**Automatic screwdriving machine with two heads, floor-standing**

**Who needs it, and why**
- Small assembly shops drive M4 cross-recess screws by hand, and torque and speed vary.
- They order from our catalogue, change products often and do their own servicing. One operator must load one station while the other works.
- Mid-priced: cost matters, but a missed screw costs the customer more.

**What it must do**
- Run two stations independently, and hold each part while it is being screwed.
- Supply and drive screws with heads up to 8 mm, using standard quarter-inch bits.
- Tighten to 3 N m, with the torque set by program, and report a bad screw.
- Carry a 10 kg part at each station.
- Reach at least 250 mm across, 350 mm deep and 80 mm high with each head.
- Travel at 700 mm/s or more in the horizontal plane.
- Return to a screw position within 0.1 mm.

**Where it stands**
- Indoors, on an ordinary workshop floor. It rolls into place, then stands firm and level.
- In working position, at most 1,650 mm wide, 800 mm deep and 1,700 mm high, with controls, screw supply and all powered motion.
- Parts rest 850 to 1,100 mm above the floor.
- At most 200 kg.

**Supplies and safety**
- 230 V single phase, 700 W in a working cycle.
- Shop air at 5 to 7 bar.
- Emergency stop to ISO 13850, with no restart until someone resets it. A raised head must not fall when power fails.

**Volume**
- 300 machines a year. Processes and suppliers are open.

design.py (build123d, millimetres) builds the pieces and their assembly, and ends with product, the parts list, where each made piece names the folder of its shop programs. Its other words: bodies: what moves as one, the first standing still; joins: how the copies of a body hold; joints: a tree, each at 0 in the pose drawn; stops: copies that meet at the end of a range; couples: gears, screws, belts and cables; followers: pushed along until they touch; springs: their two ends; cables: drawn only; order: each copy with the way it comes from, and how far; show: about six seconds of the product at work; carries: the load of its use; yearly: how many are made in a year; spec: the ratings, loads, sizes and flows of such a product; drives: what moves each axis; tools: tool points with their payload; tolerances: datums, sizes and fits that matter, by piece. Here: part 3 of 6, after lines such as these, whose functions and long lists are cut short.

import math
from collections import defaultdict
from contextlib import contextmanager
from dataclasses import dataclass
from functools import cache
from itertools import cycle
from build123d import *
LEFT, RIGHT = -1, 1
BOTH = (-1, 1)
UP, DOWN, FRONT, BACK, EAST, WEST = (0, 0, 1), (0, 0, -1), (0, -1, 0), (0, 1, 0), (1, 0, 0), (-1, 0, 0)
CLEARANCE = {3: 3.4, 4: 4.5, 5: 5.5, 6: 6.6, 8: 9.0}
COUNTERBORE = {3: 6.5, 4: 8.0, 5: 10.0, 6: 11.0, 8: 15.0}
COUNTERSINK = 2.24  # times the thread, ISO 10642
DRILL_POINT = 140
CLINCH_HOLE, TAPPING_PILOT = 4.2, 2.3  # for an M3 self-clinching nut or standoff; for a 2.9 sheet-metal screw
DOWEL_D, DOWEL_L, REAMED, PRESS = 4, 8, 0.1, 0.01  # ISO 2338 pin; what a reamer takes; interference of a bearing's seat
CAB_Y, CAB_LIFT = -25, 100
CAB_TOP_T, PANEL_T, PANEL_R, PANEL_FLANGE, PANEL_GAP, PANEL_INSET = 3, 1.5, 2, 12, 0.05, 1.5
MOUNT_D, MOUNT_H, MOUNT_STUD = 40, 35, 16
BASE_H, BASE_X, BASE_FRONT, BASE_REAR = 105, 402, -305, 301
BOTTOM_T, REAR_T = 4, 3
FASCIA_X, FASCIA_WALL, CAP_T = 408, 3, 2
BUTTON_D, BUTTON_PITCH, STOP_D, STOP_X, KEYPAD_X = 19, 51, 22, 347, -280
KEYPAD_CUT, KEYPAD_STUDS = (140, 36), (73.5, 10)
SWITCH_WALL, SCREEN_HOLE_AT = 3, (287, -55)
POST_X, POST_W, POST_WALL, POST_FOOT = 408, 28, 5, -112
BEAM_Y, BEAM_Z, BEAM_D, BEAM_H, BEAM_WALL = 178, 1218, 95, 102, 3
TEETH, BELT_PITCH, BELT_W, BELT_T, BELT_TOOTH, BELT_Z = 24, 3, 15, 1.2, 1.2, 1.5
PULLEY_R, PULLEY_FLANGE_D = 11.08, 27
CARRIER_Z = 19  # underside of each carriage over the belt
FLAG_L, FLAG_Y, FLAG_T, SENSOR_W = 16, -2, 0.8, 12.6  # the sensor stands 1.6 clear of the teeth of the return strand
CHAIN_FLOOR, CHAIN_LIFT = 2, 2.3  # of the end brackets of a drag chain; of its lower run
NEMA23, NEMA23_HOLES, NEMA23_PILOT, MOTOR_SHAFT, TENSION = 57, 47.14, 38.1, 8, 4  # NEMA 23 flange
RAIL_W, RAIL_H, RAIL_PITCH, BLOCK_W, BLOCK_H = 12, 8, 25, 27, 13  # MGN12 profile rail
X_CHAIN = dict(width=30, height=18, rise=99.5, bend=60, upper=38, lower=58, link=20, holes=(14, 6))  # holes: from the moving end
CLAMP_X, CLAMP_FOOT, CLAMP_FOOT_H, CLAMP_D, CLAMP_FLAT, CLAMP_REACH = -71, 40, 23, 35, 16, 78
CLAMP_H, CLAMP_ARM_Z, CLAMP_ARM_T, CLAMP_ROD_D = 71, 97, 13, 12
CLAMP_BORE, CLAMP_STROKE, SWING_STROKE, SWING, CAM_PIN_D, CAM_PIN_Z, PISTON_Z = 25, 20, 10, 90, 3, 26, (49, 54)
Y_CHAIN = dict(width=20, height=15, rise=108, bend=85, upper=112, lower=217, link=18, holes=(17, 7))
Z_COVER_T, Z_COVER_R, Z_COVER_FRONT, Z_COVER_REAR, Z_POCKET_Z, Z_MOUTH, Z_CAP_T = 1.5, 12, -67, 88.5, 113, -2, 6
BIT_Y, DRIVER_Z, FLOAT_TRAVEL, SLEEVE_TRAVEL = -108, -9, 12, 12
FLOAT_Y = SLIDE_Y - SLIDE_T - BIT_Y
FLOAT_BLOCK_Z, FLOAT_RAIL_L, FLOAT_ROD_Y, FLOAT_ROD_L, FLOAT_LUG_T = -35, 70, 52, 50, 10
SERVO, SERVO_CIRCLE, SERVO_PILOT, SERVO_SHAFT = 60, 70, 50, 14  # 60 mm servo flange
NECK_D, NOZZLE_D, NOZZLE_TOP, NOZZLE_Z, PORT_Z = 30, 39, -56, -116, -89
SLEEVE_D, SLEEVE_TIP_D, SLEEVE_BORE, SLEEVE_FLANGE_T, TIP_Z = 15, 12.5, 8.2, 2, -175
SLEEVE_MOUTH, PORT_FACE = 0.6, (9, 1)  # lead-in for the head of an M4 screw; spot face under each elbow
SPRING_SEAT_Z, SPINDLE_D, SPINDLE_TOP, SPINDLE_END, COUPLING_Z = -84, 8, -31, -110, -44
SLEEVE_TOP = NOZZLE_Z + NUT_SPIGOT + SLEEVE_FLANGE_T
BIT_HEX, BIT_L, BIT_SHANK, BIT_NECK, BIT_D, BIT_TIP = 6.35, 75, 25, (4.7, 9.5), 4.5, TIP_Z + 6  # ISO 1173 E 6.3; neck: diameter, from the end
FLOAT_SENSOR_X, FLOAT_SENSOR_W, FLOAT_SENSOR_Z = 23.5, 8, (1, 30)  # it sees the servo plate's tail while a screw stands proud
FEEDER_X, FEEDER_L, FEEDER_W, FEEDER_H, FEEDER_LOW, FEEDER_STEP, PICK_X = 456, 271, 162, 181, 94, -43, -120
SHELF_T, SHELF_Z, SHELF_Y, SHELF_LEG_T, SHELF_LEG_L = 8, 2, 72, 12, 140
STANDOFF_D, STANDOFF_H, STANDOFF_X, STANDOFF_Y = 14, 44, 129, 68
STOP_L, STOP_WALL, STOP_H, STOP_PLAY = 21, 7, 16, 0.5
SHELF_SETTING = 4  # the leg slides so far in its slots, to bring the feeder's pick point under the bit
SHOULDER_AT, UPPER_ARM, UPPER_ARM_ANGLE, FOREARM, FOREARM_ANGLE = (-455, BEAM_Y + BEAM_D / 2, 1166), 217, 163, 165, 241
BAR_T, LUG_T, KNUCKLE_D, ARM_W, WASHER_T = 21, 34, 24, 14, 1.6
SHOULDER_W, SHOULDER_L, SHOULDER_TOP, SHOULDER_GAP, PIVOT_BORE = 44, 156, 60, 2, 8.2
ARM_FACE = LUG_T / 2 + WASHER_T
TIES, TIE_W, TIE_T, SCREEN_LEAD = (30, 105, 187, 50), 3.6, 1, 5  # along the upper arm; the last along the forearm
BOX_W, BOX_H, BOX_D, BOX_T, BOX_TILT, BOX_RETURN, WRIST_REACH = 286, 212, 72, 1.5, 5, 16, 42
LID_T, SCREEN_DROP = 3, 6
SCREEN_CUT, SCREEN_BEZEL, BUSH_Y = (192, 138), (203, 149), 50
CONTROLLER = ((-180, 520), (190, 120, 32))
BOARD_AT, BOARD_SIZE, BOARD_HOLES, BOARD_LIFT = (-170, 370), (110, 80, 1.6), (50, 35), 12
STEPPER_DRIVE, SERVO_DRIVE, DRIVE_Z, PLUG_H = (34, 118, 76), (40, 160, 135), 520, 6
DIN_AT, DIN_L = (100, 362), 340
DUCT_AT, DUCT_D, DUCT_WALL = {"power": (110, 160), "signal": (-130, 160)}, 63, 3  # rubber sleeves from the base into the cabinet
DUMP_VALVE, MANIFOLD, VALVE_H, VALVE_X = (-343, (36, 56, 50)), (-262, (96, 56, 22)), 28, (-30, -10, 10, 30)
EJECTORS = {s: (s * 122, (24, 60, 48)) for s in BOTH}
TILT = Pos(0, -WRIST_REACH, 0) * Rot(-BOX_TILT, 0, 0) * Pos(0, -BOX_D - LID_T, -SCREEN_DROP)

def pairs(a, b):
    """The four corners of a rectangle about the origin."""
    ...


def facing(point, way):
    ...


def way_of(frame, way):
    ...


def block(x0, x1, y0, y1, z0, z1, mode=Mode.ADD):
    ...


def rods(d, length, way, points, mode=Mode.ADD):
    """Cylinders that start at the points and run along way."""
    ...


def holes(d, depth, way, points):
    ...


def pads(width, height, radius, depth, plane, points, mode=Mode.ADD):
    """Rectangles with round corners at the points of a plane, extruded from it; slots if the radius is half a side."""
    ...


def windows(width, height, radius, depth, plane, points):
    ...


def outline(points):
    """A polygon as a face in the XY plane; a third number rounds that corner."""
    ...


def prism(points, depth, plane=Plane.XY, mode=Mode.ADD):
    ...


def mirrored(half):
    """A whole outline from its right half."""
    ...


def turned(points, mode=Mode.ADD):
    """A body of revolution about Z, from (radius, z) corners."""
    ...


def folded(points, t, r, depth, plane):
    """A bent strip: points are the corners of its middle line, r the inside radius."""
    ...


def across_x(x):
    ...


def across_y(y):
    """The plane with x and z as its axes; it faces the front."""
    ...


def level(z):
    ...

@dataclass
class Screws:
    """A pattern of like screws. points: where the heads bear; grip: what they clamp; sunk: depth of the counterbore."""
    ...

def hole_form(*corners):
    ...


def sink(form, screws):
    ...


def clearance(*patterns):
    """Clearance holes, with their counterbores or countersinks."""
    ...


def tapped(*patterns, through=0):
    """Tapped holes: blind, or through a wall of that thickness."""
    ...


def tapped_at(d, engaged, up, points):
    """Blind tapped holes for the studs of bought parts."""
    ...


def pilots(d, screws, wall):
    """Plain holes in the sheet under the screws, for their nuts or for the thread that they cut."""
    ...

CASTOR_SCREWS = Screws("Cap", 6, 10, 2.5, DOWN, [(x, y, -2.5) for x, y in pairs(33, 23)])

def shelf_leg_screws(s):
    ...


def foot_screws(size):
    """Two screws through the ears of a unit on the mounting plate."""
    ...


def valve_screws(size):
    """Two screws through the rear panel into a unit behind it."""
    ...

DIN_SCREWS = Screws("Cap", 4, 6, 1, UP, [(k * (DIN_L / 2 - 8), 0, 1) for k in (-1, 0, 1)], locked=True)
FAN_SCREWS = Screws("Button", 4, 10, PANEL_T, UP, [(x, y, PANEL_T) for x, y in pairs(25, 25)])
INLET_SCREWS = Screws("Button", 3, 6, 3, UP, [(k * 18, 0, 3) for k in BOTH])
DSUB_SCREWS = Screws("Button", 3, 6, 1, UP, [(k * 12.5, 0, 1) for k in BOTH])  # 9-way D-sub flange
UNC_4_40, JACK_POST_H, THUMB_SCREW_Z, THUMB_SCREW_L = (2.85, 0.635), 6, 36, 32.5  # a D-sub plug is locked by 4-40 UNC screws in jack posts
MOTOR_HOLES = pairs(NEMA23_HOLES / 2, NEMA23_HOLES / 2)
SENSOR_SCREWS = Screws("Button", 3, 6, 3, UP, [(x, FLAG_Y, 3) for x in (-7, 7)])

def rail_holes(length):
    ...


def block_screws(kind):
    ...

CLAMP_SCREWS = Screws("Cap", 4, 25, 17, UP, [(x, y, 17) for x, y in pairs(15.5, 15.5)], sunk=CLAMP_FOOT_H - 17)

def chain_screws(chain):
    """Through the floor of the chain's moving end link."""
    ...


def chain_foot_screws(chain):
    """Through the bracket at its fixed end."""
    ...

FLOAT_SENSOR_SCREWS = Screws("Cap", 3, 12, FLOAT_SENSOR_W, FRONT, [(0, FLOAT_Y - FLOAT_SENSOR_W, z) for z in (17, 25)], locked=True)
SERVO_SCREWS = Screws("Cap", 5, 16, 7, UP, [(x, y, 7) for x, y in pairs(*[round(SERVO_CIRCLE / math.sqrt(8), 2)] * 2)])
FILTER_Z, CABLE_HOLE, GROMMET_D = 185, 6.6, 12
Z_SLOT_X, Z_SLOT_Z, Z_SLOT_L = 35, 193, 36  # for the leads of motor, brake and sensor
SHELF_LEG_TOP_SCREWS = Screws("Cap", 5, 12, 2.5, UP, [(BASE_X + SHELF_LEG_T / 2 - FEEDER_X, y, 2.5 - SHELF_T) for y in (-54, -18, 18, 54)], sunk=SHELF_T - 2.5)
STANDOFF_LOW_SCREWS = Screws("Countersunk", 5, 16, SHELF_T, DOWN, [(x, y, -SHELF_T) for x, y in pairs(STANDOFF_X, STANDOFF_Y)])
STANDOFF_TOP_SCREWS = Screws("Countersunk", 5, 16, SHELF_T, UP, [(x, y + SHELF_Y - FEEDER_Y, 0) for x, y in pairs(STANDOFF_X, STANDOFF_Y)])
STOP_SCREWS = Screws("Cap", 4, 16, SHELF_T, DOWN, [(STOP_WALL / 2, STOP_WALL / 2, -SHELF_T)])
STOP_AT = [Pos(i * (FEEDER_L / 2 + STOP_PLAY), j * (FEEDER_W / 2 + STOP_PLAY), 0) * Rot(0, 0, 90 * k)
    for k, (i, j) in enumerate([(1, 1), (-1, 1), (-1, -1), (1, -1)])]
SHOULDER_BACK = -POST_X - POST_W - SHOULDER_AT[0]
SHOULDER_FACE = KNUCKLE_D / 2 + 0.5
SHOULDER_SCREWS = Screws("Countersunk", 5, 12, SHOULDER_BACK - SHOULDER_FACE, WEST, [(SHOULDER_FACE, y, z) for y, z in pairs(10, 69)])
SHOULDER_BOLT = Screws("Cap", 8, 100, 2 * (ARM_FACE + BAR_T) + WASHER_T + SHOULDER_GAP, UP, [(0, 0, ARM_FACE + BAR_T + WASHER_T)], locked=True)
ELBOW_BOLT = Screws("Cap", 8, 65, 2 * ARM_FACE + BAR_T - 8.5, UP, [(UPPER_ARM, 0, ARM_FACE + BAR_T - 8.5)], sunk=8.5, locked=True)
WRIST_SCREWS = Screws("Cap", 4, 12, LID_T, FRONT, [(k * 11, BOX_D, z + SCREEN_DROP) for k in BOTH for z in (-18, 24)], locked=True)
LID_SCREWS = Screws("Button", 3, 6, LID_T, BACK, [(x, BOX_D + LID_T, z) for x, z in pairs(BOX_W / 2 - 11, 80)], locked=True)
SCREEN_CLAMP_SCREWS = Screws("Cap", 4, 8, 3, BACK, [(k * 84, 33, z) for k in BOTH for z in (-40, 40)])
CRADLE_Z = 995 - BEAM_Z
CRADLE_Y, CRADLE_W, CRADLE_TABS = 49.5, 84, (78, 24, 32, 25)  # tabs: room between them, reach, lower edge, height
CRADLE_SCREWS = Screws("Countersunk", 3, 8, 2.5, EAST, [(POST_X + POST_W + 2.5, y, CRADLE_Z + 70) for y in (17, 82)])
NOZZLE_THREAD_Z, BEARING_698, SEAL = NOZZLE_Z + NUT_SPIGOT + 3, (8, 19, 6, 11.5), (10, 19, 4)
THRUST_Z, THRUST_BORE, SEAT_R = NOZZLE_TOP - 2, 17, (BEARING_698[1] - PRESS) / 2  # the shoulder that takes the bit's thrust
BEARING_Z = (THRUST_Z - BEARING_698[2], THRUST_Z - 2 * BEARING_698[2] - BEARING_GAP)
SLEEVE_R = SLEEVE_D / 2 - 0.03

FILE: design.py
SLEEVE_OUTSIDE = [(SLEEVE_TIP_D / 2 - 1, TIP_Z), (SLEEVE_TIP_D / 2, TIP_Z + 2), (SLEEVE_TIP_D / 2, TIP_Z + 14), (SLEEVE_R, TIP_Z + 18),
    (SLEEVE_R, SLEEVE_TOP - SLEEVE_FLANGE_T), (12.5, SLEEVE_TOP - SLEEVE_FLANGE_T), (12.5, SLEEVE_TOP)]
SLEEVE_ROOM = [(6.25, SLEEVE_TOP), (6.25, SPINDLE_END - SLEEVE_TRAVEL - 1), (SLEEVE_BORE / 2, SPINDLE_END - SLEEVE_TRAVEL - 3)]  # round the spindle's nose
SLEEVE_RING = (SLEEVE_TIP_D / 2 - 0.3, TIP_Z + 8, 0.8)  # groove round the tip: radius, upper wall, width


@cache
def make_nozzle_sleeve():
    r, z, width = SLEEVE_RING
    ring = [(SLEEVE_TIP_D / 2, z - width), (r, z - width), (r, z), (SLEEVE_TIP_D / 2, z)]
    with BuildPart() as sleeve:
        turned([*SLEEVE_OUTSIDE[:2], *ring, *SLEEVE_OUTSIDE[2:], *SLEEVE_ROOM, (SLEEVE_BORE / 2, TIP_Z + SLEEVE_MOUTH), (SLEEVE_BORE / 2 + SLEEVE_MOUTH, TIP_Z)])
    return sleeve.part


COLLAR_R, COLLAR_Z, NOSE_R, NOSE_Z = SEAL[0] / 2, BEARING_Z[1], 5.5, SPRING_SEAT_Z - 2  # the seal runs on the collar
SPINDLE_LOW = [(NOSE_R - 0.5, SPINDLE_END), (NOSE_R, SPINDLE_END + 0.5), (NOSE_R, NOSE_Z - 1), (COLLAR_R, NOSE_Z), (COLLAR_R, COLLAR_Z - 0.6), (COLLAR_R - 0.2, COLLAR_Z)]
SPINDLE_HIGH = [((SPINDLE_D + fit) / 2, z) for fit,
    z in ((PRESS / 2, COLLAR_Z), (PRESS / 2, THRUST_Z), (-0.02, NOZZLE_TOP), (-0.02, SPINDLE_TOP - 0.5), (-1, SPINDLE_TOP))]
SOCKET_HEX, SOCKET_TOP, SOCKET_PILOT, SOCKET_MOUTH = 6.4, BIT_TIP + BIT_L, (6.5, 19), 7.8  # ISO 1173 F 6.3; pilot: drill, depth
BALL_D, BALL_Z = 2.5, SOCKET_TOP - BIT_NECK[1] + 0.8  # the ball bears on the upper flank of the bit's neck
BALL_HOLE, BALL_LIP, BALL_SEAT, BALL_SEAT_ANGLE = 2.6, 2.3, 1.65, 118  # the seat is the drill's point; it keeps the ball when the bit is out
RING_BORE, RING_T, RING_W, RING_GROOVE_W = 10.4, 0.4, 4, 4.2  # the spring ring over the ball
RING_ANGLE, RING_PRELOAD = 349, 9  # its wrap as fitted, and how much further it is coiled


@cache
def make_spindle():
    with BuildPart() as spindle:
        turned([(0, SPINDLE_END), *SPINDLE_LOW, *SPINDLE_HIGH, (0, SPINDLE_TOP)])
        r, floor = SOCKET_PILOT[0] / 2, SPINDLE_END + SOCKET_PILOT[1]
        turned([(0, SPINDLE_END), (SOCKET_MOUTH / 2, SPINDLE_END), (r, SPINDLE_END + SOCKET_MOUTH / 2 - r), (r, floor),
            (0, floor + r / math.tan(math.radians(DRILL_POINT / 2)))], Mode.SUBTRACT)
        low, high = BALL_Z - RING_GROOVE_W / 2, BALL_Z + RING_GROOVE_W / 2
        turned([(RING_BORE / 2, low), (NOSE_R, low), (NOSE_R, high), (RING_BORE / 2, high)], Mode.SUBTRACT)
        lip = BALL_SEAT + (BALL_HOLE - BALL_LIP) / 2 / math.tan(math.radians(BALL_SEAT_ANGLE / 2))
        with Locations(facing((0, RING_BORE / 2, BALL_Z), BACK)):
            add(hole_form((BALL_HOLE / 2, 0), (BALL_HOLE / 2, -BALL_SEAT), (BALL_LIP / 2, -lip), (BALL_LIP / 2, -RING_BORE / 2)), mode=Mode.SUBTRACT)
        hexagon(SOCKET_HEX, SPINDLE_END, SOCKET_TOP, Mode.SUBTRACT)
    return spindle.part


@cache
def make_bit_ring():
    """It grips the groove in the spindle's nose and holds the ball in the bit's neck; its slit is narrower than the ball."""
    with BuildPart() as ring:
        with BuildSketch(Plane.XZ), Locations(((RING_BORE + RING_T) / 2, 0)):
            Rectangle(RING_T, RING_W)
        revolve(axis=Axis.Z, revolution_arc=RING_ANGLE)
    return ring.part


# ---------------------------------------------------------------- shelves, screen and pendant


@cache
def make_shelf_leg():
    with BuildPart() as leg:
        prism(mirrored([(SHELF_LEG_L / 2, -BASE_H + 2, 6), (SHELF_LEG_L / 2, SHELF_Z)]), SHELF_LEG_T, Plane((BASE_X, SHELF_Y, 0), x_dir=BACK, z_dir=EAST))
        windows(CLEARANCE[5] + SHELF_SETTING, CLEARANCE[5], CLEARANCE[5], SHELF_LEG_T, across_x(BASE_X), [p[1:] for p in shelf_leg_screws(RIGHT).points])
        tapped(SHELF_LEG_TOP_SCREWS.seen_from(Pos(FEEDER_X, SHELF_Y, SHELF_Z + SHELF_T)))
    return leg.part


@cache
def make_lower_shelf():
    with BuildPart() as shelf:
        pads(276, 160, 5, SHELF_T, level(-SHELF_T), [(0, 0)])
        clearance(SHELF_LEG_TOP_SCREWS, STANDOFF_LOW_SCREWS)
    return shelf.part


@cache
def make_shelf_standoff():
    with BuildPart() as standoff:
        Cylinder(STANDOFF_D / 2, STANDOFF_H, align=(Align.CENTER, Align.CENTER, Align.MIN))
        chamfer(standoff.edges().filter_by(GeomType.CIRCLE), 0.5)
        tapped_at(5, 8, DOWN, [(0, 0, 0)])
        tapped_at(5, 8, UP, [(0, 0, STANDOFF_H)])
    return standoff.part


@cache
def make_upper_shelf():
    with BuildPart() as shelf:
        pads(329, 210, 3, SHELF_T, level(-SHELF_T), [(0, 16)])
        windows(14, 5, 2.5, SHELF_T, level(-SHELF_T), [(k * 153, y) for k in BOTH for y in (-45, 45)])
        clearance(STANDOFF_TOP_SCREWS, *[STOP_SCREWS.seen_from(at) for at in STOP_AT])
    return shelf.part


@cache
def make_feeder_stop():
    a, b = STOP_WALL, STOP_WALL - STOP_L
    with BuildPart() as stop:
        prism([(a, a, 1), (b, a), (b, 0), (0, 0), (0, b), (a, b)], STOP_H)
        holes(6.5, STOP_H, UP, [(-2, -2, 0)])  # relief for the feeder's corner
        tapped(STOP_SCREWS)
    return stop.part


@cache
def shoulder_section():
    """A flange with a round-nosed rib."""
    with BuildSketch() as section:
        with Locations((SHOULDER_FACE, 0)):
            Rectangle(SHOULDER_BACK - SHOULDER_FACE, SHOULDER_W, align=(Align.MIN, Align.CENTER))
        Rectangle(SHOULDER_FACE, KNUCKLE_D, align=(Align.MIN, Align.CENTER))
        Circle(KNUCKLE_D / 2)
    return section.face()


@cache
def make_shoulder_bracket():
    """Three knuckles: the bolt's head lies in the top one, and its thread in the bottom one."""
    inner, nose, end = ARM_FACE + BAR_T + SHOULDER_GAP, -KNUCKLE_D / 2, SHOULDER_L / 2
    with BuildPart() as bracket:
        extrude(level(-end) * shoulder_section(), amount=SHOULDER_L, dir=UP)
        for k in BOTH:
            block(nose, SHOULDER_FACE, nose, -nose, k * LUG_T / 2, k * inner, Mode.SUBTRACT)
            prism([(nose - 1, k * inner), (nose, k * inner), (nose, k * SHOULDER_TOP, 5), (SHOULDER_FACE, k * SHOULDER_TOP),
                (SHOULDER_FACE, k * end), (nose - 1, k * end)], KNUCKLE_D, across_y(-nose), Mode.SUBTRACT)
        block(SHOULDER_BACK - CAP_T, SHOULDER_BACK, -SHOULDER_W, SHOULDER_W, BEAM_Z - BEAM_H / 2 - SHOULDER_AT[2] - 1, end, Mode.SUBTRACT)  # over the beam's end plate
        holes(13.5, SHOULDER_TOP - inner, UP, [(0, 0, inner)])
        holes(PIVOT_BORE, LUG_T, UP, [(0, 0, -LUG_T / 2)])
        tapped(SHOULDER_BOLT, through=SHOULDER_TOP - inner)
        clearance(SHOULDER_SCREWS)
    return bracket.part


def arm_bar(length, z, height):
    """A flat bar with a knuckle at each end; the first is bored."""
    with BuildSketch(level(z)) as plan:
        Rectangle(length, ARM_W, align=(Align.MIN, Align.CENTER))
        with Locations((0, 0), (length, 0)):
            Circle(KNUCKLE_D / 2)
        fillet([v for v in plan.vertices() if abs(abs(v.Y) - ARM_W / 2) < 0.01], 8)
    extrude(plan.sketch, amount=height, dir=UP)
    holes(PIVOT_BORE, height, UP, [(0, 0, z)])


@cache
def make_top_arm_bar():
    with BuildPart() as bar:
        arm_bar(UPPER_ARM, ARM_FACE, BAR_T)
        holes(PIVOT_BORE, BAR_T, UP, [(UPPER_ARM, 0, ARM_FACE)])
        holes(COUNTERBORE[8], ELBOW_BOLT.sunk, UP, ELBOW_BOLT.points)
    return bar.part


@cache
def make_bottom_arm_bar():
    with BuildPart() as bar:
        arm_bar(UPPER_ARM, -ARM_FACE - BAR_T, BAR_T)
        tapped(ELBOW_BOLT, through=BAR_T)
    return bar.part


@cache
def make_forearm():
    with BuildPart() as bar:
        arm_bar(FOREARM, -LUG_T / 2, LUG_T)
        holes(PIVOT_BORE, LUG_T, UP, [(FOREARM, 0, -LUG_T / 2)])
    return bar.part


@cache
def make_wrist_bracket():
    """Its slanted face leans the screen back."""
    under, slope = ARM_FACE, math.tan(math.radians(BOX_TILT))
    top, foot = under + 17, -28
    with BuildPart() as bracket:
        prism([(top * slope - WRIST_REACH, top), (KNUCKLE_D / 2, top), (KNUCKLE_D / 2, under), (-24, under, 5.5), (-24, foot), (foot * slope - WRIST_REACH, foot)],
            36, across_x(-18))
        holes(PIVOT_BORE, top - under, UP, [(0, 0, under)])
        with Locations(TILT):
            tapped(WRIST_SCREWS)
    return bracket.part


@cache
def make_screen_box():
    t, x, z, relief = BOX_T, (BOX_W - BOX_T) / 2, (BOX_H - BOX_T) / 2, 2 * BOX_T + 0.5
    rear = BOX_D - t / 2
    with BuildPart() as box:
        folded([(BOX_RETURN - x, rear), (-x, rear), (-x, t / 2), (x, t / 2), (x, rear), (x - BOX_RETURN, rear)], t, t, BOX_H - 2 * relief, level(relief - BOX_H / 2))
        folded([(BOX_D, -z), (t / 2, -z), (t / 2, z), (BOX_D, z)], t, t, BOX_W - 2 * relief, across_x(relief - BOX_W / 2))
        windows(*SCREEN_CUT, 1, t, across_y(t), [(0, 0)])  # the touch panel's standard cut-out
        holes(12, t, UP, [(0, BUSH_Y, -BOX_H / 2)])
        pilots(CLINCH_HOLE, LID_SCREWS, t)
    return box.part


@cache
def make_screen_lid():
    with BuildPart() as lid:
        pads(BOX_W - 2, BOX_H, 3, LID_T, across_y(BOX_D + LID_T), [(0, 0)])
        clearance(LID_SCREWS, WRIST_SCREWS)
    return lid.part


@cache
def make_pendant_cradle():
    t, x, (room, reach, low, high) = 2.5, POST_X + POST_W, CRADLE_TABS
    front, rear, edge = CRADLE_Y - (room + t) / 2, CRADLE_Y + (room + t) / 2, CRADLE_Y + CRADLE_W / 2
    with BuildPart() as cradle:
        folded([(x + t / 2, CRADLE_Z + 85), (x + t / 2, CRADLE_Z - t / 2), (x + 33 + 1.5 * t, CRADLE_Z - t / 2), (x + 33 + 1.5 * t, CRADLE_Z + 24)],
            t, t, CRADLE_W, across_y(edge))
        windows(5 * t, high + 2 * t, 0, t, across_x(x), [(y, CRADLE_Z + low + high / 2) for y in (front, rear)])  # reliefs of the tabs
        folded([(x + reach, front), (x + t / 2, front), (x + t / 2, rear), (x + reach, rear)], t, t, high, level(CRADLE_Z + low))
        windows(9, 100, 4.5, t, level(CRADLE_Z - t), [(x + t + 16.5, edge)])  # the lead slips in from behind
        clearance(CRADLE_SCREWS)
    return cradle.part


@cache
def make_interface_board():
    with BuildPart() as board:
        pads(*BOARD_SIZE[:2], 3, BOARD_SIZE[2], Plane.XY, [(0, 0)])
        holes(3.2, BOARD_SIZE[2], UP, [(x, y, 0) for x, y in pairs(*BOARD_HOLES)])
    return board.part


# ---------------------------------------------------------------- bought: fasteners and bearings

ORIGIN = [(0, 0, 0)]
CAP_HEADS = {3: (5.5, 2.5), 4: (7, 3), 5: (8.5, 4), 6: (10, 5), 8: (13, 6)}  # ISO 4762: head, key


def hexagon(flats, z0, z1, mode=Mode.ADD):
    with BuildSketch(level(z0)) as sketch:
        RegularPolygon(flats / 2, 6, major_radius=False)
    extrude(sketch.sketch, amount=z1 - z0, mode=mode)


def steps_of(*diameters):
    """A stepped round body, from (diameter, z from, z to)."""
    turned([(0, diameters[0][1]), *[(d / 2, z) for d, *ends in diameters for z in ends], (0, diameters[-1][2])])


@cache
def make_screw(head, d, length):
    r, (across, key) = d / 2, CAP_HEADS[d]
    rim = COUNTERSINK * r
    crown = {"Cap": [(r, 0), (across / 2, 0), (across / 2, 0.9 * d), (across / 2 - 0.1 * d, d)],
             "Button": [(r, 0), (0.95 * d, 0), (0.95 * d, 0.1 * d), (0.75 * d, 0.38 * d), (0.4 * d, 0.55 * d)],
             "Countersunk": [(r, r - rim), (rim, 0)]}[head]
    top = crown[-1][1]
    with BuildPart() as screw:
        turned([(0, -length), (r - 0.12 * d, -length), (r, 0.12 * d - length), *crown, (0, top)])
        hexagon(key if head == "Cap" else 0.62 * d, top - 0.4 * d, top, Mode.SUBTRACT)
    return screw.part


@cache
def make_set_screw():
    with BuildPart() as screw:
        turned([(0, -6), (1.5, -6), (2, -5.5), (2, 0), (0, 0)])
        hexagon(2, -1.5, 0, Mode.SUBTRACT)
    return screw.part


@cache
def make_tapping_screw():
    with BuildPart() as screw:
        turned([(0, -9.5), (0.3, -9.5), (1.45, -7.2), (1.45, 0), (2.75, 0), (2.75, 1.4), (1.8, 2.4), (0, 2.4)])
        for x, y in ((1.4, 0.35), (0.35, 1.4)):
            block(-x, x, -y, y, 1.2, 2.4, Mode.SUBTRACT)
    return screw.part


@cache
def make_clinch_nut():
    with BuildPart() as nut:
        steps_of((CLINCH_HOLE, -0.9, 0), (6.3, 0, 1.5))
        holes(3, 2.4, UP, [(0, 0, -0.9)])
    return nut.part


@cache
def make_clinch_stud():
    with BuildPart() as pin:
        turned([(0, 0), (2, 0), (2, 9.5), (1.55, 10), (0, 10)])
    return pin.part


@cache
def make_shoulder_screw():
    with BuildPart() as screw:
        steps_of((5, -9.5, 0), (6, 0, FLOAT_ROD_L), (10, FLOAT_ROD_L, FLOAT_ROD_L + 4.5))
        hexagon(3, FLOAT_ROD_L + 2, FLOAT_ROD_L + 4.5, Mode.SUBTRACT)
    return screw.part


@cache
def make_nut(d, flats, height, collar=0):
    with BuildPart() as nut:
        hexagon(flats, 0, height)
        if collar:
            rods(flats - 1, collar, UP, [(0, 0, height)])
        holes(d, height + collar, UP, ORIGIN)
    return nut.part


@cache
def make_ring(bore, outside, height):
    with BuildPart() as ring:
        rods(outside, height, UP, ORIGIN)
        holes(bore, height, UP, ORIGIN)
    return ring.part


@cache
def make_dowel(diamond=False, d=DOWEL_D, length=DOWEL_L):
    r, z = (d + PRESS) / 2, length  # m6
    head = [(r, z / 2), (r - 0.02, z / 2), (r - 0.02, z - 0.4)] if diamond else [(r, z - 0.4)]
    with BuildPart() as pin:
        turned([(0, 0), (r - 0.4, 0), (r, 0.4), *head, (r - 0.4, z), (0, z)])
        for k in BOTH * diamond:  # its free half bears on two lands only
            prism([(0.5 * k, r), (0.7 * r * k, 0), (0.5 * k, -r), (2 * r * k, -r), (2 * r * k, r)], z / 2, level(z / 2), Mode.SUBTRACT)
    return pin.part


@cache
def make_grommet(wall):
    with BuildPart() as grommet:
        steps_of((GROMMET_D + 2, -1.5, 0), (GROMMET_D, 0, wall), (GROMMET_D + 4, wall, wall + 1.5))
        holes(8.4, wall + 3, UP, [(0, 0, -1.5)])
    return grommet.part


@cache
def make_oval_grommet():
    with BuildPart() as grommet:
        for more, z, height, mode in ((2, -1.5, 1.5, Mode.ADD), (0, 0, Z_COVER_T, Mode.ADD),
            (4, Z_COVER_T, 1.5, Mode.ADD), (-3.6, -1.5, Z_COVER_T + 3, Mode.SUBTRACT)):
            pads(GROMMET_D + more, Z_SLOT_L + more, GROMMET_D, height, level(z), [(0, 0)], mode)
    return grommet.part


@cache
def make_cable_tie(height):
    """Round a bar of the screen's arm and the lead behind it."""
    with BuildPart() as tie:
        for t, mode in ((TIE_T, Mode.ADD), (0, Mode.SUBTRACT)):
            y, z = ARM_W / 2 + t, height / 2 + t
            prism([(y, -z), (y, z), (-y, z), (-y - SCREEN_LEAD - 0.4, 1.5 + t), (-y - SCREEN_LEAD - 0.4, -1.5 - t), (-y, -z)], TIE_W, across_x(-TIE_W / 2), mode)
    return tie.part


@cache
def make_cable_clip():
    with BuildPart() as clip:
        block(-8, 8, -8, 8, 0, 2)
        block(-4.5, 4.5, -3, 3, 2, 10)
        holes(SCREEN_LEAD + 0.2, 6, BACK, [(0, -3, 6)])
    return clip.part


@cache
def make_buffer(d, length):
    with BuildPart() as buffer:
        steps_of((3, -5, 0), (d, 0, length))
    return buffer.part


# ---------------------------------------------------------------- bought: axes

STEPPER_L = {"X": 56, "Y": 76, "Z": 86}


@cache
def make_stepper(axis):
    length, c = STEPPER_L[axis], NEMA23 / 2
    with BuildPart() as motor:
        pads(NEMA23, NEMA23, 4, 6, level(-6), [(0, 0)])
        prism(mirrored([(c - 7, -c), (c, 7 - c), (c, c - 7), (c - 7, c)]), 50 if axis == "Z" else length - 6, level(-56 if axis == "Z" else -length))
        if axis == "Z":
            rods(54, length - 56, UP, [(0, 0, -length)])  # spring brake
        rods(NEMA23_PILOT, 1.6, UP, ORIGIN)
        holes(4, 9, DOWN, [(x, y, 0) for x, y in MOTOR_HOLES])
        holes(MOTOR_SHAFT + 0.2, 14, DOWN, [(0, 0, 1.6)])
        holes(32.4, 32.4, DOWN, [(0, 0, -11.8)])
    return motor.part


@cache
def make_stepper_rotor():
    with BuildPart() as rotor:
        steps_of((32, -44, -12), (MOTOR_SHAFT, -12, 21))
        block(-5, 5, MOTOR_SHAFT / 2 - 0.5, 5, 5, 21, Mode.SUBTRACT)
    return rotor.part


def toothed_wheel():
    low, high = BELT_Z - 0.2, BELT_Z + BELT_W + 0.2
    with BuildSketch(level(low)) as teeth:
        Circle(PULLEY_R)
        with PolarLocations(PULLEY_R - 0.25, TEETH):
            Circle(0.95, mode=Mode.SUBTRACT)
    extrude(teeth.sketch, amount=high - low)
    rods(PULLEY_FLANGE_D, 0.8, UP, [(0, 0, low - 0.8), (0, 0, high)])


SET_SCREW_AT = (0, MOTOR_SHAFT / 2 - 0.5 + 6, 6)


@cache
def make_pulley():
    with BuildPart() as pulley:
        toothed_wheel()
        holes(MOTOR_SHAFT, CARRIER_Z, UP, ORIGIN)
        holes(4, PULLEY_R + 1, BACK, [(0, 0, SET_SCREW_AT[2])])
    return pulley.part


@cache
def make_idler():
    seat = (16 - PRESS) / 2
    with BuildPart() as idler:
        toothed_wheel()
        turned([(0, 0), (seat, 0), (seat, 7), (7, 7), (7, 8), (seat, 8), (seat, CARRIER_Z), (0, CARRIER_Z)], Mode.SUBTRACT)
    return idler.part


@cache
def make_belt(span):
    with BuildPart() as belt:
        for r, mode in ((PULLEY_R + BELT_T, Mode.ADD), (PULLEY_R, Mode.SUBTRACT)):
            pads(span + 2 * r, 2 * r, r, BELT_W, level(BELT_Z), [(span / 2, 0)], mode)
    return belt.part


@cache
def make_rail(length):
    x = RAIL_W / 2
    with BuildPart() as rail:
        prism(mirrored([(x, 0), (x, 4.5), (x - 1, 5.5), (x, 6.5), (x, RAIL_H)]), length, across_x(-length / 2))
        sink(hole_form((3, 4.5), (3, 0), (1.75, 0), (1.75, -3.5)), Screws("Cap", 3, 8, 3.5, UP, [(at, 0, 3.5) for at in rail_holes(length)]))
    return rail.part


@cache
def make_rail_block(kind):
    x, g = BLOCK_W / 2, RAIL_W / 2 + 0.05
    with BuildPart() as carriage:
        prism(mirrored([(x, BLOCK_H), (x, 3), (g, 3), (g, 4.5), (g - 1, 5.5), (g, 6.5), (g, RAIL_H + 0.2)]), kind[0], across_x(-kind[0] / 2))
        holes(3, 3.8, DOWN, [(x, y, BLOCK_H) for x, y, _ in block_screws(kind).points])
    return carriage.part


@cache
def make_home_sensor():
    with BuildPart() as sensor:
        block(-10, 10, FLAG_Y - SENSOR_W / 2, FLAG_Y + SENSOR_W / 2, 0, 3)
        for k in BOTH:
            block(-3, 3, FLAG_Y + k * 2.5, FLAG_Y + k * SENSOR_W / 2, 3, 11)
        clearance(SENSOR_SCREWS)
    return sensor.part


@cache
def make_drag_chain(axis):
    chain = X_CHAIN if axis == "X" else Y_CHAIN
    width, height, link, bend = chain["width"], chain["height"], chain["link"], -chain["bend"]
    low, high = height / 2 + CHAIN_LIFT, chain["rise"] + height / 2
    radius, turns = (high - low) / 2, 8
    run = lambda end: [bend + (end - bend) * k / round((end - bend) / link) for k in range(round((end - bend) / link), 0, -1)]
    pins = [(Vector(x, low), Vector(0, -1)) for x in run(chain["lower"])]
    pins += [(Vector(bend, low + radius) + way * radius, way) for way in (Vector(0, -1).rotate(Axis.Z, -180 * k / turns) for k in range(turns + 1))]
    pins += [(Vector(x, high), Vector(0, 1)) for x in reversed(run(chain["upper"]))]
    flat = lambda points: [(round(p.X, 3), round(p.Y, 3)) for p in points]
    edges, bars = {1: [], -1: []}, []
    for (a, m), (b, n) in zip(pins, pins[1:]):
        for k, edge in edges.items():
            p, q = a + m * (k * height / 2), b + n * (k * height / 2)
            inward = (m + n).normalized() * (-2 * k)
            edge += [p + m * (-2.5 * k), p + (q - p) * 0.07, p + (q - p) * 0.93]
            bars.append(outline(flat([p + (q - p) * 0.2, p + (q - p) * 0.8, p + (q - p) * 0.8 + inward, p + (q - p) * 0.2 + inward])))
    end, out = pins[-1]
    cheek = outline(flat([*edges[1], end + out * (height / 2 - 2.5), end - out * (height / 2 - 2.5), *edges[-1][::-1]]))
    with BuildPart() as links:
        extrude([across_y(y) * cheek for y in (width / 2, 2.5 - width / 2)], amount=2.5, dir=FRONT)
        extrude([across_y(width / 2 - 2.5) * bar for bar in bars[:-2]], amount=width - 5, dir=FRONT)
        block(chain["upper"] - 22, chain["upper"] - 2, 2.5 - width / 2, width / 2 - 2.5, chain["rise"], chain["rise"] + CHAIN_FLOOR)
        clearance(chain_screws(chain))
    return links.part


@cache
def make_chain_bracket(axis):
    chain = X_CHAIN if axis == "X" else Y_CHAIN
    y, top = chain["width"] / 2 + 0.3, chain["height"] - 1
    with BuildPart() as bracket:
        prism(mirrored([(y + 2, 0), (y + 2, top), (y, top), (y, CHAIN_FLOOR)]), 24, across_x(chain["lower"] - 23))
        clearance(chain_foot_screws(chain))
    return bracket.part


# ---------------------------------------------------------------- bought: drivers and clamps

SERVO_L = 108


@cache
def make_servo():
    with BuildPart() as motor:
        pads(SERVO, SERVO, 5, SERVO_L, Plane.XY, [(0, 0)])
        windows(20, 20, 5, SERVO_L, level(SERVO_SCREWS.grip), pairs(29.5, 29.5))
        rods(SERVO_PILOT, 3, DOWN, ORIGIN)
        clearance(SERVO_SCREWS)
        holes(SERVO_SHAFT + 0.2, 18, UP, [(0, 0, -3)])
        holes(30.4, 55.4, UP, [(0, 0, 14.8)])
    return motor.part


@cache
def make_servo_rotor():
    with BuildPart() as rotor:
        steps_of((SERVO_SHAFT, SPINDLE_TOP + 1, 15), (30, 15, 70))
    return rotor.part


@cache
def make_coupling():
    with BuildPart() as coupling:
        steps_of((32, COUPLING_Z, -35), (27, -35, -33), (32, -33, -25), (27, -25, -23), (32, -23, -14))
        holes(SERVO_SHAFT, 16.5, DOWN, [(0, 0, -14)])
        holes(SPINDLE_D, 14, UP, [(0, 0, COUPLING_Z)])
        for z in (COUPLING_Z + 4.5, -18.5):
            holes(5.5, 10, BACK, [(10.5, -15, z)])  # heads of its clamp screws
    return coupling.part


@cache
def make_bit():
    with BuildPart() as bit:
        turned([(0, BIT_TIP), (0.6, BIT_TIP), (BIT_D / 2, BIT_TIP + 3.5), (BIT_D / 2, SOCKET_TOP), (0, SOCKET_TOP)])
        hexagon(BIT_HEX, SOCKET_TOP - BIT_SHANK, SOCKET_TOP)
        with Locations((0, 0, SOCKET_TOP - BIT_NECK[1])):
            Torus(BIT_NECK[0] / 2 + 2.4, 2.4, mode=Mode.SUBTRACT)
        for x, y in pairs(1, 1):
            block(0.5 * x, 3 * x, 0.5 * y, 3 * y, BIT_TIP, BIT_TIP + 7, Mode.SUBTRACT)
    return bit.part


@cache
def make_bit_ball():
    with BuildPart() as ball:
        Sphere(BALL_D / 2)
    return ball.part


@cache
def make_shaft_seal():
    """Its lip points to the bearings, so that the air outside presses it on."""
    r, rim, height = SEAL[0] / 2, SEAL[1] / 2 + 0.1, SEAL[2]
    with BuildPart() as seal:
        turned([(r + 0.8, 0), (rim, 0), (rim, height), (rim - 1.4, height), (rim - 1.4, 1.2), (r + 1.6, 1.2), (r + 1, height - 0.5),
            (r - 0.15, height - 0.5), (r - 0.15, height - 1.5)])
    return seal.part


@cache
def make_float_sensor():
    with BuildPart() as sensor:
        block(-FLOAT_SENSOR_W / 2, FLOAT_SENSOR_W / 2, FLOAT_Y - FLOAT_SENSOR_W, FLOAT_Y, *FLOAT_SENSOR_Z)
        clearance(FLOAT_SENSOR_SCREWS)
    return sensor.part


@cache
def make_elbow_fitting():
    with BuildPart() as elbow:
        steps_of((5, -4, 0), (8, 0, 5), (11, 5, 23))
        rods(11, 17, BACK, [(0, 0, 17)])
        holes(2.5, 21, UP, [(0, 0, -4)])
        holes(4.2, 18, BACK, [(0, -1, 17)])
    return elbow.part


@cache
def make_straight_fitting():
    with BuildPart() as fitting:
        steps_of((5, -3.5, 0), (10, 0, 14), (8, 14, 17))
        holes(2.5, 20, UP, [(0, 0, -3.5)])
        holes(4.2, 14, UP, [(0, 0, 3)])
    return fitting.part


@cache
def make_flow_control():
    """A straight fitting with a needle at its side."""
    with BuildPart() as valve:
        add(make_straight_fitting())
        for d, length in ((6, 6), (4.5, 13)):
            rods(d, length, EAST, [(3, 0, 7)])
    return valve.part


@cache
def make_y_fitting():
    with BuildPart() as fitting:
        rods(12.5, 24, UP, ORIGIN)
        pads(20, 10, 5, 6, level(-3), [(0, 0)])
        rods(12, 20, DOWN, [(k * 6.2, 0, 0) for k in BOTH])
        holes(6.2, 25, UP, [(0, 0, -1)])
        holes(4.2, 21, DOWN, [(k * 6.2, 0, 1) for k in BOTH])
        block(-6, 6, -1, 1, -1, 1, Mode.SUBTRACT)
    return fitting.part


@cache
def make_vacuum_filter():
    with BuildPart() as sieve:
        block(-7, 7, -19, 19, 0, 3)
        block(-7, 7, -6, 6, 3, 14)
        rods(20, 40, EAST, [(-20, 0, 22)])
        rods(12, 60, EAST, [(-30, 0, 22)])
        holes(6.2, 60, EAST, [(-30, 0, 22)])
        holes(CLEARANCE[3], 3, UP, [(0, k * 15, 0) for k in BOTH])
    return sieve.part


@cache
def make_round_socket():
    with BuildPart() as socket:
        steps_of((16, -5, 0), (19, 0, 2), (18, 2, 13))
    return socket.part


@cache
def make_round_plug(boot):
    with BuildPart() as plug:
        steps_of((17, 13, 22), (11, 22, 13 + boot))
        rods(12.5, 2.5, UP, [(0, 0, z) for z in range(22, 11 + boot, 4)])  # ribs of the boot
        holes(7.2, boot, UP, [(0, 0, 13)])
    return plug.part


CLAMP_PORTS = [(0, -CLAMP_FOOT / 2, 10), (0, -CLAMP_FLAT, 57)]


@cache
def make_swing_clamp():
    with BuildPart() as cylinder:
        rods(CLAMP_D, CLAMP_H, UP, ORIGIN)
        chamfer(cylinder.edges().sort_by(Axis.Z)[-1], 1.5)
        block(-CLAMP_D / 2, CLAMP_D / 2, -CLAMP_D, -CLAMP_FLAT, 0, CLAMP_H, Mode.SUBTRACT)
        pads(CLAMP_FOOT, CLAMP_FOOT, 1, CLAMP_FOOT_H, Plane.XY, [(0, 0)])
        clearance(CLAMP_SCREWS)
        holes(5, 5, BACK, CLAMP_PORTS)
        holes(CLAMP_ROD_D + 0.1, CLAMP_H - 2, DOWN, [(0, 0, CLAMP_H)])
        holes(CLAMP_BORE, PISTON_Z[1] - PISTON_Z[0] + CLAMP_STROKE, DOWN, [(0, 0, PISTON_Z[1])])
        holes(CAM_PIN_D, CLAMP_D, BACK, [(0, 0, CAM_PIN_Z)])
    return cylinder.part


@cache
def make_swing_clamp_pin():
    with BuildPart() as pin:
        rods(CAM_PIN_D, 12, BACK, [(0, CLAMP_ROD_D / 2 - 1.3, CAM_PIN_Z)])
    return pin.part


@cache
def make_swing_clamp_piston():
    with BuildPart() as piston:
        steps_of((CLAMP_BORE - 0.1, *PISTON_Z))
        holes(CLAMP_ROD_D - 2.9, CLAMP_H, UP, ORIGIN)
    return piston.part

@cache
def make_swing_clamp_rod():
    """It has a cam groove for each hand: a helix that swings the arm, then a straight run that clamps."""
    r, top, (low, high) = CLAMP_ROD_D / 2, CLAMP_ARM_Z + 4, PISTON_Z
    with BuildPart() as rod:
        steps_of((2 * r, CAM_PIN_Z - 3, low - 0.05), (2 * r - 3, low - 0.05, high + 0.05), (2 * r, high + 0.05, top))
        for start, hand in ((90, 1), (0, -1)):
            turn, foot, height = hand * SWING / SWING_STROKE, CAM_PIN_Z - 4, SWING_STROKE + 4.8
            with BuildSketch(level(foot)) as groove:
                with PolarLocations(r, 1, start - 4 * turn):
                    Rectangle(3.6, 1.5 * CAM_PIN_D)
            add(Solid.extrude_linear_with_rotation(groove.sketch.face(), (0, 0, foot), (0, 0, height), height * turn), mode=Mode.SUBTRACT)
            with Locations(Rot(0, 0, start + hand * SWING)):
                block(r - 1.6, r + 1, -CAM_PIN_D / 2 - 0.1, CAM_PIN_D / 2 + 0.1, CAM_PIN_Z + SWING_STROKE, CAM_PIN_Z + CLAMP_STROKE + 2, Mode.SUBTRACT)
        with PolarLocations(0, 4):
            block(5, 7, -7, 7, CLAMP_ARM_Z - 1, top, Mode.SUBTRACT)
        holes(6, 14, DOWN, [(0, 0, top)])
    return rod.part


# ---------------------------------------------------------------- bought: feeders

FEEDER_SKIN, HOPPER_X, FEEDER_RAIL_Z = 1.5, (-9, 96), 100
FEEDER_SCREW_AT = [(-34, 138), (116, 174), (130, 133), (130, 51), (80, 15), (-12, 15), (-103, 15), (-129, 39), (-103, 87)]


def feeder_outline(notch):
    x, (a, b) = FEEDER_L / 2, HOPPER_X
    return [(-x, 0), (x, 0), (x, FEEDER_H, 6), (b, FEEDER_H), (b, FEEDER_H - notch), (a, FEEDER_H - notch), (a, FEEDER_H),
        (FEEDER_STEP, FEEDER_H, 6), (FEEDER_STEP, FEEDER_LOW), (-x, FEEDER_LOW)]


@cache
def make_feeder_body():
    y, (a, b) = FEEDER_W / 2 - FEEDER_SKIN, HOPPER_X
    with BuildPart() as body:
        prism(feeder_outline(3), 2 * y, across_y(y))
        prism(mirrored([(18, 60), (y - 4, 110), (y - 4, FEEDER_H)]), b - a, across_x(a), Mode.SUBTRACT)  # hopper
        block(FEEDER_STEP, a, -14, 14, FEEDER_LOW, FEEDER_LOW + 26, Mode.SUBTRACT)
        holes(5, 10, WEST, [(FEEDER_L / 2, k * 50, 32) for k in BOTH])
    return body.part


@cache
def make_feeder_side():
    face = across_y(FEEDER_SKIN / 2)
    with BuildPart() as side:
        prism(feeder_outline(3), FEEDER_SKIN, face)
        for y in (FEEDER_SKIN / 2, 0.6 - FEEDER_SKIN / 2):  # vents with a mesh behind them
            windows(10, 10, 0, 0.6, across_y(y), [(-17 + 20.5 * i, z) for i in range(7) for z in (34, 49.5, 65, 110, 125.5, 141)])
    return side.part


@cache
def make_feeder_screw():
    with BuildPart() as head:
        turned([(0, 0), (2.8, 0), (2.8, 1), (1.6, 2), (0, 2)])
    return head.part


@cache
def make_feeder_lid():
    with BuildPart() as lid:
        block(HOPPER_X[0] + 0.3, HOPPER_X[1] - 0.3, -FEEDER_W / 2, FEEDER_W / 2, FEEDER_H - 3, FEEDER_H)
        holes(20, 3, DOWN, [(sum(HOPPER_X) / 2, -45, FEEDER_H)])
    return lid.part


@cache
def make_feeder_rail():
    """Two blades, the holding plate over them, and the lifter at the hopper's back."""
    z, end = FEEDER_RAIL_Z, HOPPER_X[1]
    with BuildPart() as rail:
        block(PICK_X + 37, end, -3.5, 3.5, FEEDER_LOW, z + 2)
        block(PICK_X + 37, end - 20, -2.1, 2.1, FEEDER_LOW + 2, z + 2, Mode.SUBTRACT)
        block(end - 12, end, -17, 17, 60, 135)
        block(FEEDER_STEP - 24, FEEDER_STEP - 2, -12, -3.5, FEEDER_LOW, z + 17)
        block(PICK_X + 40, FEEDER_STEP + 30, -6, 3, z + 6, z + 8)
        rods(7, 3, FRONT, [(FEEDER_STEP - x, -12, z + 9) for x in (7, 18)])
    return rail.part


@cache
def make_feeder_disc():
    with BuildPart() as head:
        pads(48, 56, 4, 4, level(FEEDER_LOW), [(PICK_X + 12, 0)])
        rods(28, 4, UP, [(PICK_X + 12, 0, FEEDER_LOW + 4)])
        holes(4.4, 6, DOWN, [(PICK_X + 12 + x, y, FEEDER_LOW + 8) for x, y in ((-12, 0), (12, 0), (0, 12), (0, -12))])
        for k in BOTH:
            block(PICK_X - 6, PICK_X + 6, k * 17, k * 27, FEEDER_LOW + 4, FEEDER_LOW + 10)  # light barrier
    return head.part


@cache
def make_feeder_brush():
    a, b = HOPPER_X
    with BuildPart() as brush:
        rods(8, b - a, EAST, [(a, 0, 155)])
        block(a + 12, b - 35, -2, 2, 122, 155)
        block(a + 14, b - 37, -1, 1, FEEDER_RAIL_Z + 5, 122)
    return brush.part


@cache
def make_feeder_counter():
    with BuildPart() as counter:
        block(FEEDER_STEP - 1.5, FEEDER_STEP, -66, -24, 124, 164)
        rods(7, 1, WEST, [(FEEDER_STEP - 1.5, y, 132) for y in (-57, -45, -33)])
    return counter.part


@cache
def make_feeder_digits():
    with BuildPart() as digits:
        block(FEEDER_STEP - 2, FEEDER_STEP - 1.5, -62, -28, 143, 160)
    return digits.part


@cache
def make_feeder_switch():
    with BuildPart() as switch:
        block(108, 123, -62, -41, FEEDER_H, FEEDER_H + 2)
        prism([(-59, FEEDER_H + 2), (-44, FEEDER_H + 2), (-44, FEEDER_H + 5)], 11, across_x(110))
    return switch.part


# ---------------------------------------------------------------- bought: feet, controls and electrics


@cache
def make_foot_pad():
    with BuildPart() as pad:
        turned([(0, 0), (39, 0), (40, 1), (40, 8), (22, 24), (0, 24)])
    return pad.part


@cache
def make_foot_stem():
    with BuildPart() as stem:
        turned([(0, 24), (21, 24), (17, 31), (8, 34), (8, CAB_LIFT + 40), (0, CAB_LIFT + 40)])
        hexagon(19, 33, 46)
    return stem.part


CASTOR_AXLE = (0, 20, -54)


@cache
def make_castor_fork():
    _, y, z = CASTOR_AXLE
    with BuildPart() as fork:
        pads(82, 62, 6, 2.5, level(-2.5), [(0, 0)])
        rods(52, 12, DOWN, [(0, 0, -2.5)])
        for x in (-18, 15):
            prism([(-18, -14), (18, -14), (y + 10, z - 9, 6), (y - 10, z - 9, 6)], 3, across_x(x))
        rods(8, 44, EAST, [(-22, y, z)])
        clearance(CASTOR_SCREWS)
    return fork.part


@cache
def make_castor_wheel():
    with BuildPart() as wheel:
        rods(62, 26, EAST, [(-13, *CASTOR_AXLE[1:])])
        fillet(wheel.edges().filter_by(GeomType.CIRCLE), 4)
        holes(8.1, 26, EAST, [(-13, *CASTOR_AXLE[1:])])
    return wheel.part


@cache
def make_rubber_mount():
    with BuildPart() as mount:
        steps_of((MOUNT_D, 0, MOUNT_H), (8, MOUNT_H, MOUNT_H + MOUNT_STUD))
        holes(8, 16, UP, ORIGIN)
    return mount.part


@cache
def make_button():
    with BuildPart() as button:
        steps_of((BUTTON_D, -28, 0), (22, 0, 1.5), (12, 1.5, 2.4))
    return button.part


@cache
def make_button_ring():
    with BuildPart() as ring:
        turned([(6, 1.5), (9, 1.5), (9, 2.2), (6, 2.2)])
    return ring.part


@cache
def make_stop_body():
    with BuildPart() as body:
        steps_of((STOP_D, -42, 0), (29, 0, 13))
    return body.part


@cache
def make_stop_mushroom():
    with BuildPart() as head:
        turned([(0, 13), (13, 13), (20, 18), (20, 26, 2.5), (11, 28.5), (0, 28.5)])
    return head.part


KEYS = [(-62, 13), (-62, 0), *[(x, -13) for x in (-62, -45, -28, -11)], *[(x, y) for x in (4, 23, 42, 61) for y in (13, 0.5)], (14, -13), (52, -13)]


@cache
def make_keypad():
    with BuildPart() as keypad:
        pads(154, 48, 3, 3, Plane.XY, [(0, 0)])
        pads(KEYPAD_CUT[0] - 1, KEYPAD_CUT[1] - 1, 3.5, 14, level(-14), [(0, 0)])
        rods(3, 9, DOWN, [(x, y, 0) for x, y in pairs(*KEYPAD_STUDS)])
    return keypad.part


@cache
def make_key():
    with BuildPart() as key:
        pads(14, 9, 2, 0.8, level(3), [(0, 0)])
    return key.part


@cache
def make_keypad_display():
    with BuildPart() as display:
        block(-50, -10, -5, 18, 3, 3.4)
    return display.part


@cache
def make_touch_panel():
    with BuildPart() as panel:
        pads(*SCREEN_BEZEL, 3, 5, across_y(0), [(0, 0)])
        pads(SCREEN_CUT[0] - 1, SCREEN_CUT[1] - 1, 2, 30, across_y(30), [(0, 0)])
        windows(172, 112, 4, 0.8, across_y(-4.2), [(0, 0)])
        holes(4, 7, FRONT, [(x, 30, z) for x, _, z in SCREEN_CLAMP_SCREWS.points])
    return panel.part


@cache
def make_touch_glass():
    with BuildPart() as glass:
        block(-77, 77, -4.6, -4.2, -45, 45)
    return glass.part


@cache
def make_panel_clamp():
    x, _, z = SCREEN_CLAMP_SCREWS.points[-1]
    with BuildPart() as clamp:
        prism([(x - 6, 30), (x + 15, 30), (x + 15, BOX_T), (x + 18, BOX_T), (x + 18, 33), (x - 6, 33)], 2 * z + 12, level(-z - 6))
        clearance(SCREEN_CLAMP_SCREWS)
    return clamp.part


@cache
def make_relief_bush():
    with BuildPart() as bush:
        turned([(SCREEN_LEAD / 2, -7), (5.6, -7), (6.5, -BOX_T), (6, -BOX_T), (6, 0), (7.5, 0), (7.5, 3), (SCREEN_LEAD / 2 + 1.5, 3), (SCREEN_LEAD / 2, 0)])
    return bush.part


@cache
def make_pendant():
    with BuildPart() as pendant:
        prism(mirrored([(38, 0, 8), (38, 80), (47, 96), (47, 186, 8)]), 30, across_x(0))
        chamfer(pendant.faces().filter_by(Axis.X).edges(), 2.5)
        windows(70, 66, 2, 1, across_x(29), [(0, 140)])
        pads(12, 9, 2, 0.5, across_x(30), [(y, z) for y in (-24, -8, 8, 24) for z in (34, 48, 62, 76)])
    return pendant.part


@cache
def make_pendant_glass():
    with BuildPart() as glass:
        pads(69, 65, 2, 0.8, across_x(29), [(0, 140)])
    return glass.part


@cache
def make_dsub_socket():
    with BuildPart() as socket:
        pads(31, 12.5, 1, 1, Plane.XY, [(0, 0)])
        pads(17, 8.5, 2, 13, level(-6), [(0, 0)])
        clearance(DSUB_SCREWS)
    return socket.part


@cache
def make_dsub_plug():
    with BuildPart() as plug:
        prism(mirrored([(16, 7), (16, 36), (7, 44), (5, 58)]), 16, across_y(8))
        for d, z in ((3.2, 0), (5.4, THUMB_SCREW_Z)):
            holes(d, 58, UP, [(x, y, z) for x, y, _ in DSUB_SCREWS.points])
        pads(19, 10.5, 3, 4, level(3), [(0, 0)])
        windows(17, 8.5, 2, 4, level(3), [(0, 0)])
        holes(5.2, 30, DOWN, [(0, 0, 58)])
    return plug.part


@cache
def make_jack_post():
    with BuildPart() as post:
        hexagon(4.75, 0, JACK_POST_H)
        rods(DSUB_SCREWS.d, DSUB_SCREWS.length, DOWN, ORIGIN)
        holes(UNC_4_40[0], JACK_POST_H - 1, DOWN, [(0, 0, JACK_POST_H)])
    return post.part


@cache
def make_thumb_screw():
    with BuildPart() as screw:
        steps_of((UNC_4_40[0], -THUMB_SCREW_L, 0), (5, 0, 20))
    return screw.part


@cache
def make_ferrite():
    with BuildPart() as ferrite:
        turned([(2.6, -17), (8, -17, 3), (8, 17, 3), (2.6, 17)])
    return ferrite.part


@cache
def make_rocker_switch():
    with BuildPart() as switch:
        pads(26, 34, 2, 2.5, Plane.XY, [(0, 0)])
        pads(22, 30, 2.2, 24, level(-24), [(0, 0)])
        prism([(-13, 2.5), (13, 2.5), (13, 4), (0, 5), (-13, 9)], 18, across_x(-9))
        for k in BOTH:
            prism([(k * 15, -SWITCH_WALL), (k * 15.5, -SWITCH_WALL), (k * 15, -SWITCH_WALL - 6)], 10, across_x(-5))
    return switch.part


@cache
def make_mains_inlet():
    with BuildPart() as inlet:
        pads(45, 36, 4, 3, Plane.XY, [(0, 0)])
        pads(27.4, 31.4, 2, 50, level(-50), [(0, 0)])
        windows(24, 16, 2, 18, level(-15), [(0, 5)])
        rods(3, 12, UP, [(-7, 3, -15), (7, 3, -15), (0, 8, -15)])
        clearance(INLET_SCREWS)
    return inlet.part


@cache
def make_fan():
    with BuildPart() as fan:
        pads(60, 60, 4, 15, level(-15), [(0, 0)])
        holes(56, 15, DOWN, ORIGIN)
        rods(24, 14, UP, [(0, 0, -15)])
        with PolarLocations(20, 7), Locations(Pos(0, 0, -8) * Rot(40, 0, 0)):
            Box(17.5, 12, 1)
        holes(4, 15, DOWN, [(x, y, 0) for x, y, _ in FAN_SCREWS.points])
    return fan.part


def unit_case(size):
    """A box on two ears."""
    length, width, height = size
    block(-length / 2, length / 2, -width / 2, width / 2, 0, height)
    for k in BOTH:
        block(k * (length / 2 - 18), k * (length / 2 - 6), k * width / 2, k * (width / 2 + 10), 0, 2)
    clearance(foot_screws(size))


@cache
def make_supply(size):
    length, width, height = size
    with BuildPart() as supply:
        unit_case(size)
        block(-length / 2 + 10, length / 2 - 10, width / 2 - 14, width / 2, 18, height, Mode.SUBTRACT)  # terminal strip
        windows(3, width - 40, 0, 2, level(height - 2), [(x, -6) for x in range(15 - length // 2, length // 2 - 10, 14)])
    return supply.part


@cache
def make_drive(size):
    length, width, height = size
    with BuildPart() as drive:
        unit_case(size)
        windows(width, 3, 0, 6, across_x(length / 2 - 6), [(0, z) for z in range(12, height - 10, 10)])
        pads(10, width / 2 - 10, 0, PLUG_H, level(height), [(0, k * width / 4) for k in BOTH])  # plug-in terminals
    return drive.part


@cache
def make_controller():
    length, width, height = CONTROLLER[1]
    with BuildPart() as controller:
        unit_case(CONTROLLER[1])
        pads(50, 10, 0, PLUG_H, level(height), [(x, k * (width / 2 - 8)) for x in (-60, 0, 60) for k in BOTH])
    return controller.part


def valve_body(size):
    pads(*size[:2], 1, size[2], Plane.XY, [(0, 0)])
    pilots(4, valve_screws(size), 9)


@cache
def make_valve_manifold():
    with BuildPart() as manifold:
        valve_body(MANIFOLD[1])
        pads(18, 50, 1, VALVE_H, level(MANIFOLD[1][2]), [(x, 0) for x in VALVE_X])
    return manifold.part


@cache
def make_dump_valve():
    with BuildPart() as valve:
        valve_body(DUMP_VALVE[1])
        rods(12, 14, FRONT, [(0, -DUMP_VALVE[1][1] / 2, 25)])  # silencer
    return valve.part


@cache
def make_ejector():
    with BuildPart() as ejector:
        valve_body(EJECTORS[LEFT][1])
        pads(20, 28, 2, 10, level(EJECTORS[LEFT][1][2]), [(0, -12)])  # vacuum switch
    return ejector.part


@cache
def make_cable_sleeve():
    r, foot = DUCT_D / 2, -BOTTOM_T - MOUNT_H - CAB_TOP_T - 5
    with BuildPart() as sleeve:
        turned([(r - DUCT_WALL, foot), (r, foot), (r, -BOTTOM_T - 4), (r + 1, -BOTTOM_T), (r, -BOTTOM_T), (r, 0), (r + 4, 0), (r + 4, 2), (r - DUCT_WALL, 2)])
    return sleeve.part


@cache
def make_din_rail():
    with BuildPart() as rail:  # EN 60715, 35 x 7.5
        prism(mirrored([(13.5, 0), (13.5, 6.5), (17.5, 6.5), (17.5, 7.5), (12.5, 7.5), (12.5, 1)]), DIN_L, across_x(-DIN_L / 2))
        clearance(DIN_SCREWS)
    return rail.part


@cache
def make_din_unit(width, length, height):
    y = length / 2
    with BuildPart() as unit:
        prism(mirrored([(17.5, 7.5), (17.5, 6.5), (17, 6.5), (18, 4), (y, 4), (y, height - 16), (y - 14, height - 16), (y - 14, height)]),
            width, across_x(-width / 2))
    return unit.part


@cache
def make_earth_tag():
    with BuildPart() as tag:
        pads(18, 9, 4.5, 1, Plane.XY, [(-4.5, 0)])
        holes(4.3, 1, UP, ORIGIN)
    return tag.part


@cache
def make_regulator():
    with BuildPart() as body:
        pads(38, 40, 6, 44, level(-44), [(0, 0)])
        steps_of((30, 0, 12), (27, 12, 41))
        rods(14, 70, BACK, [(0, -35, -24)])
        holes(8.2, 12, BACK, [(0, -35, -24), (0, 23, -24)])
        holes(10, 7, EAST, [(-19, 0, -24)])
        holes(28, 6, UP, [(0, 0, -44)])
    return body.part


@cache
def make_regulator_bowl():
    with BuildPart() as bowl:
        turned([(0, -109), (5, -109), (5, -97), (15, -88, 6), (17, -44), (14, -44), (14, -38), (0, -38)])
    return bowl.part


@cache
def make_regulator_gauge():
    with BuildPart() as gauge:
        rods(10, 7, EAST, [(-19, 0, -24)])
        rods(12, 9, WEST, [(-19, 0, -24)])
        rods(41, 24, WEST, [(-28, 0, -24)])
        holes(37, 1.5, EAST, [(-52, 0, -24)])
    return gauge.part


# ---------------------------------------------------------------- where each copy goes, in the order of assembly

places, bodies, joins, joints, couples, followers, stops, springs, drives, order = defaultdict(list), {"frame": []}, [], [], [], [], [], [], [], []
open_steps = [order]
NOWHERE = Location()


def copy(name, frame, body="frame"):
    places[name].append(frame)
    bodies.setdefault(body, []).append(label := f"{name}-{len(places[name])}")
    return label


def put(labels, way=UP, travel=150, frame=NOWHERE, **more):
    step = {"from": way_of(frame, way), "travel": travel} if any("put" in step for step in open_steps[-1]) and not {"path", "in_place"} & set(more) else {}
    open_steps[-1].append({"put": list(labels), **step, **more})


def fit(name, frame, way=UP, travel=150, body="frame", **more):
    """One copy; way is in its own frame."""
    put([label := copy(name, frame, body)], way, travel, frame, **more)
    return label


def fit_unit(names, frame, way=UP, travel=150, body="frame"):
    """The parts of one bought unit."""
    put(labels := [copy(name, frame, body) for name in names], way, travel, frame)
    return labels


def drive_in(screws, frame, body="frame", only=lambda point: True, **more):
    put([copy(screws.name, frame * facing(p, screws.up), body) for p in screws.points if only(p)], screws.up, screws.length + 2, frame, **more)
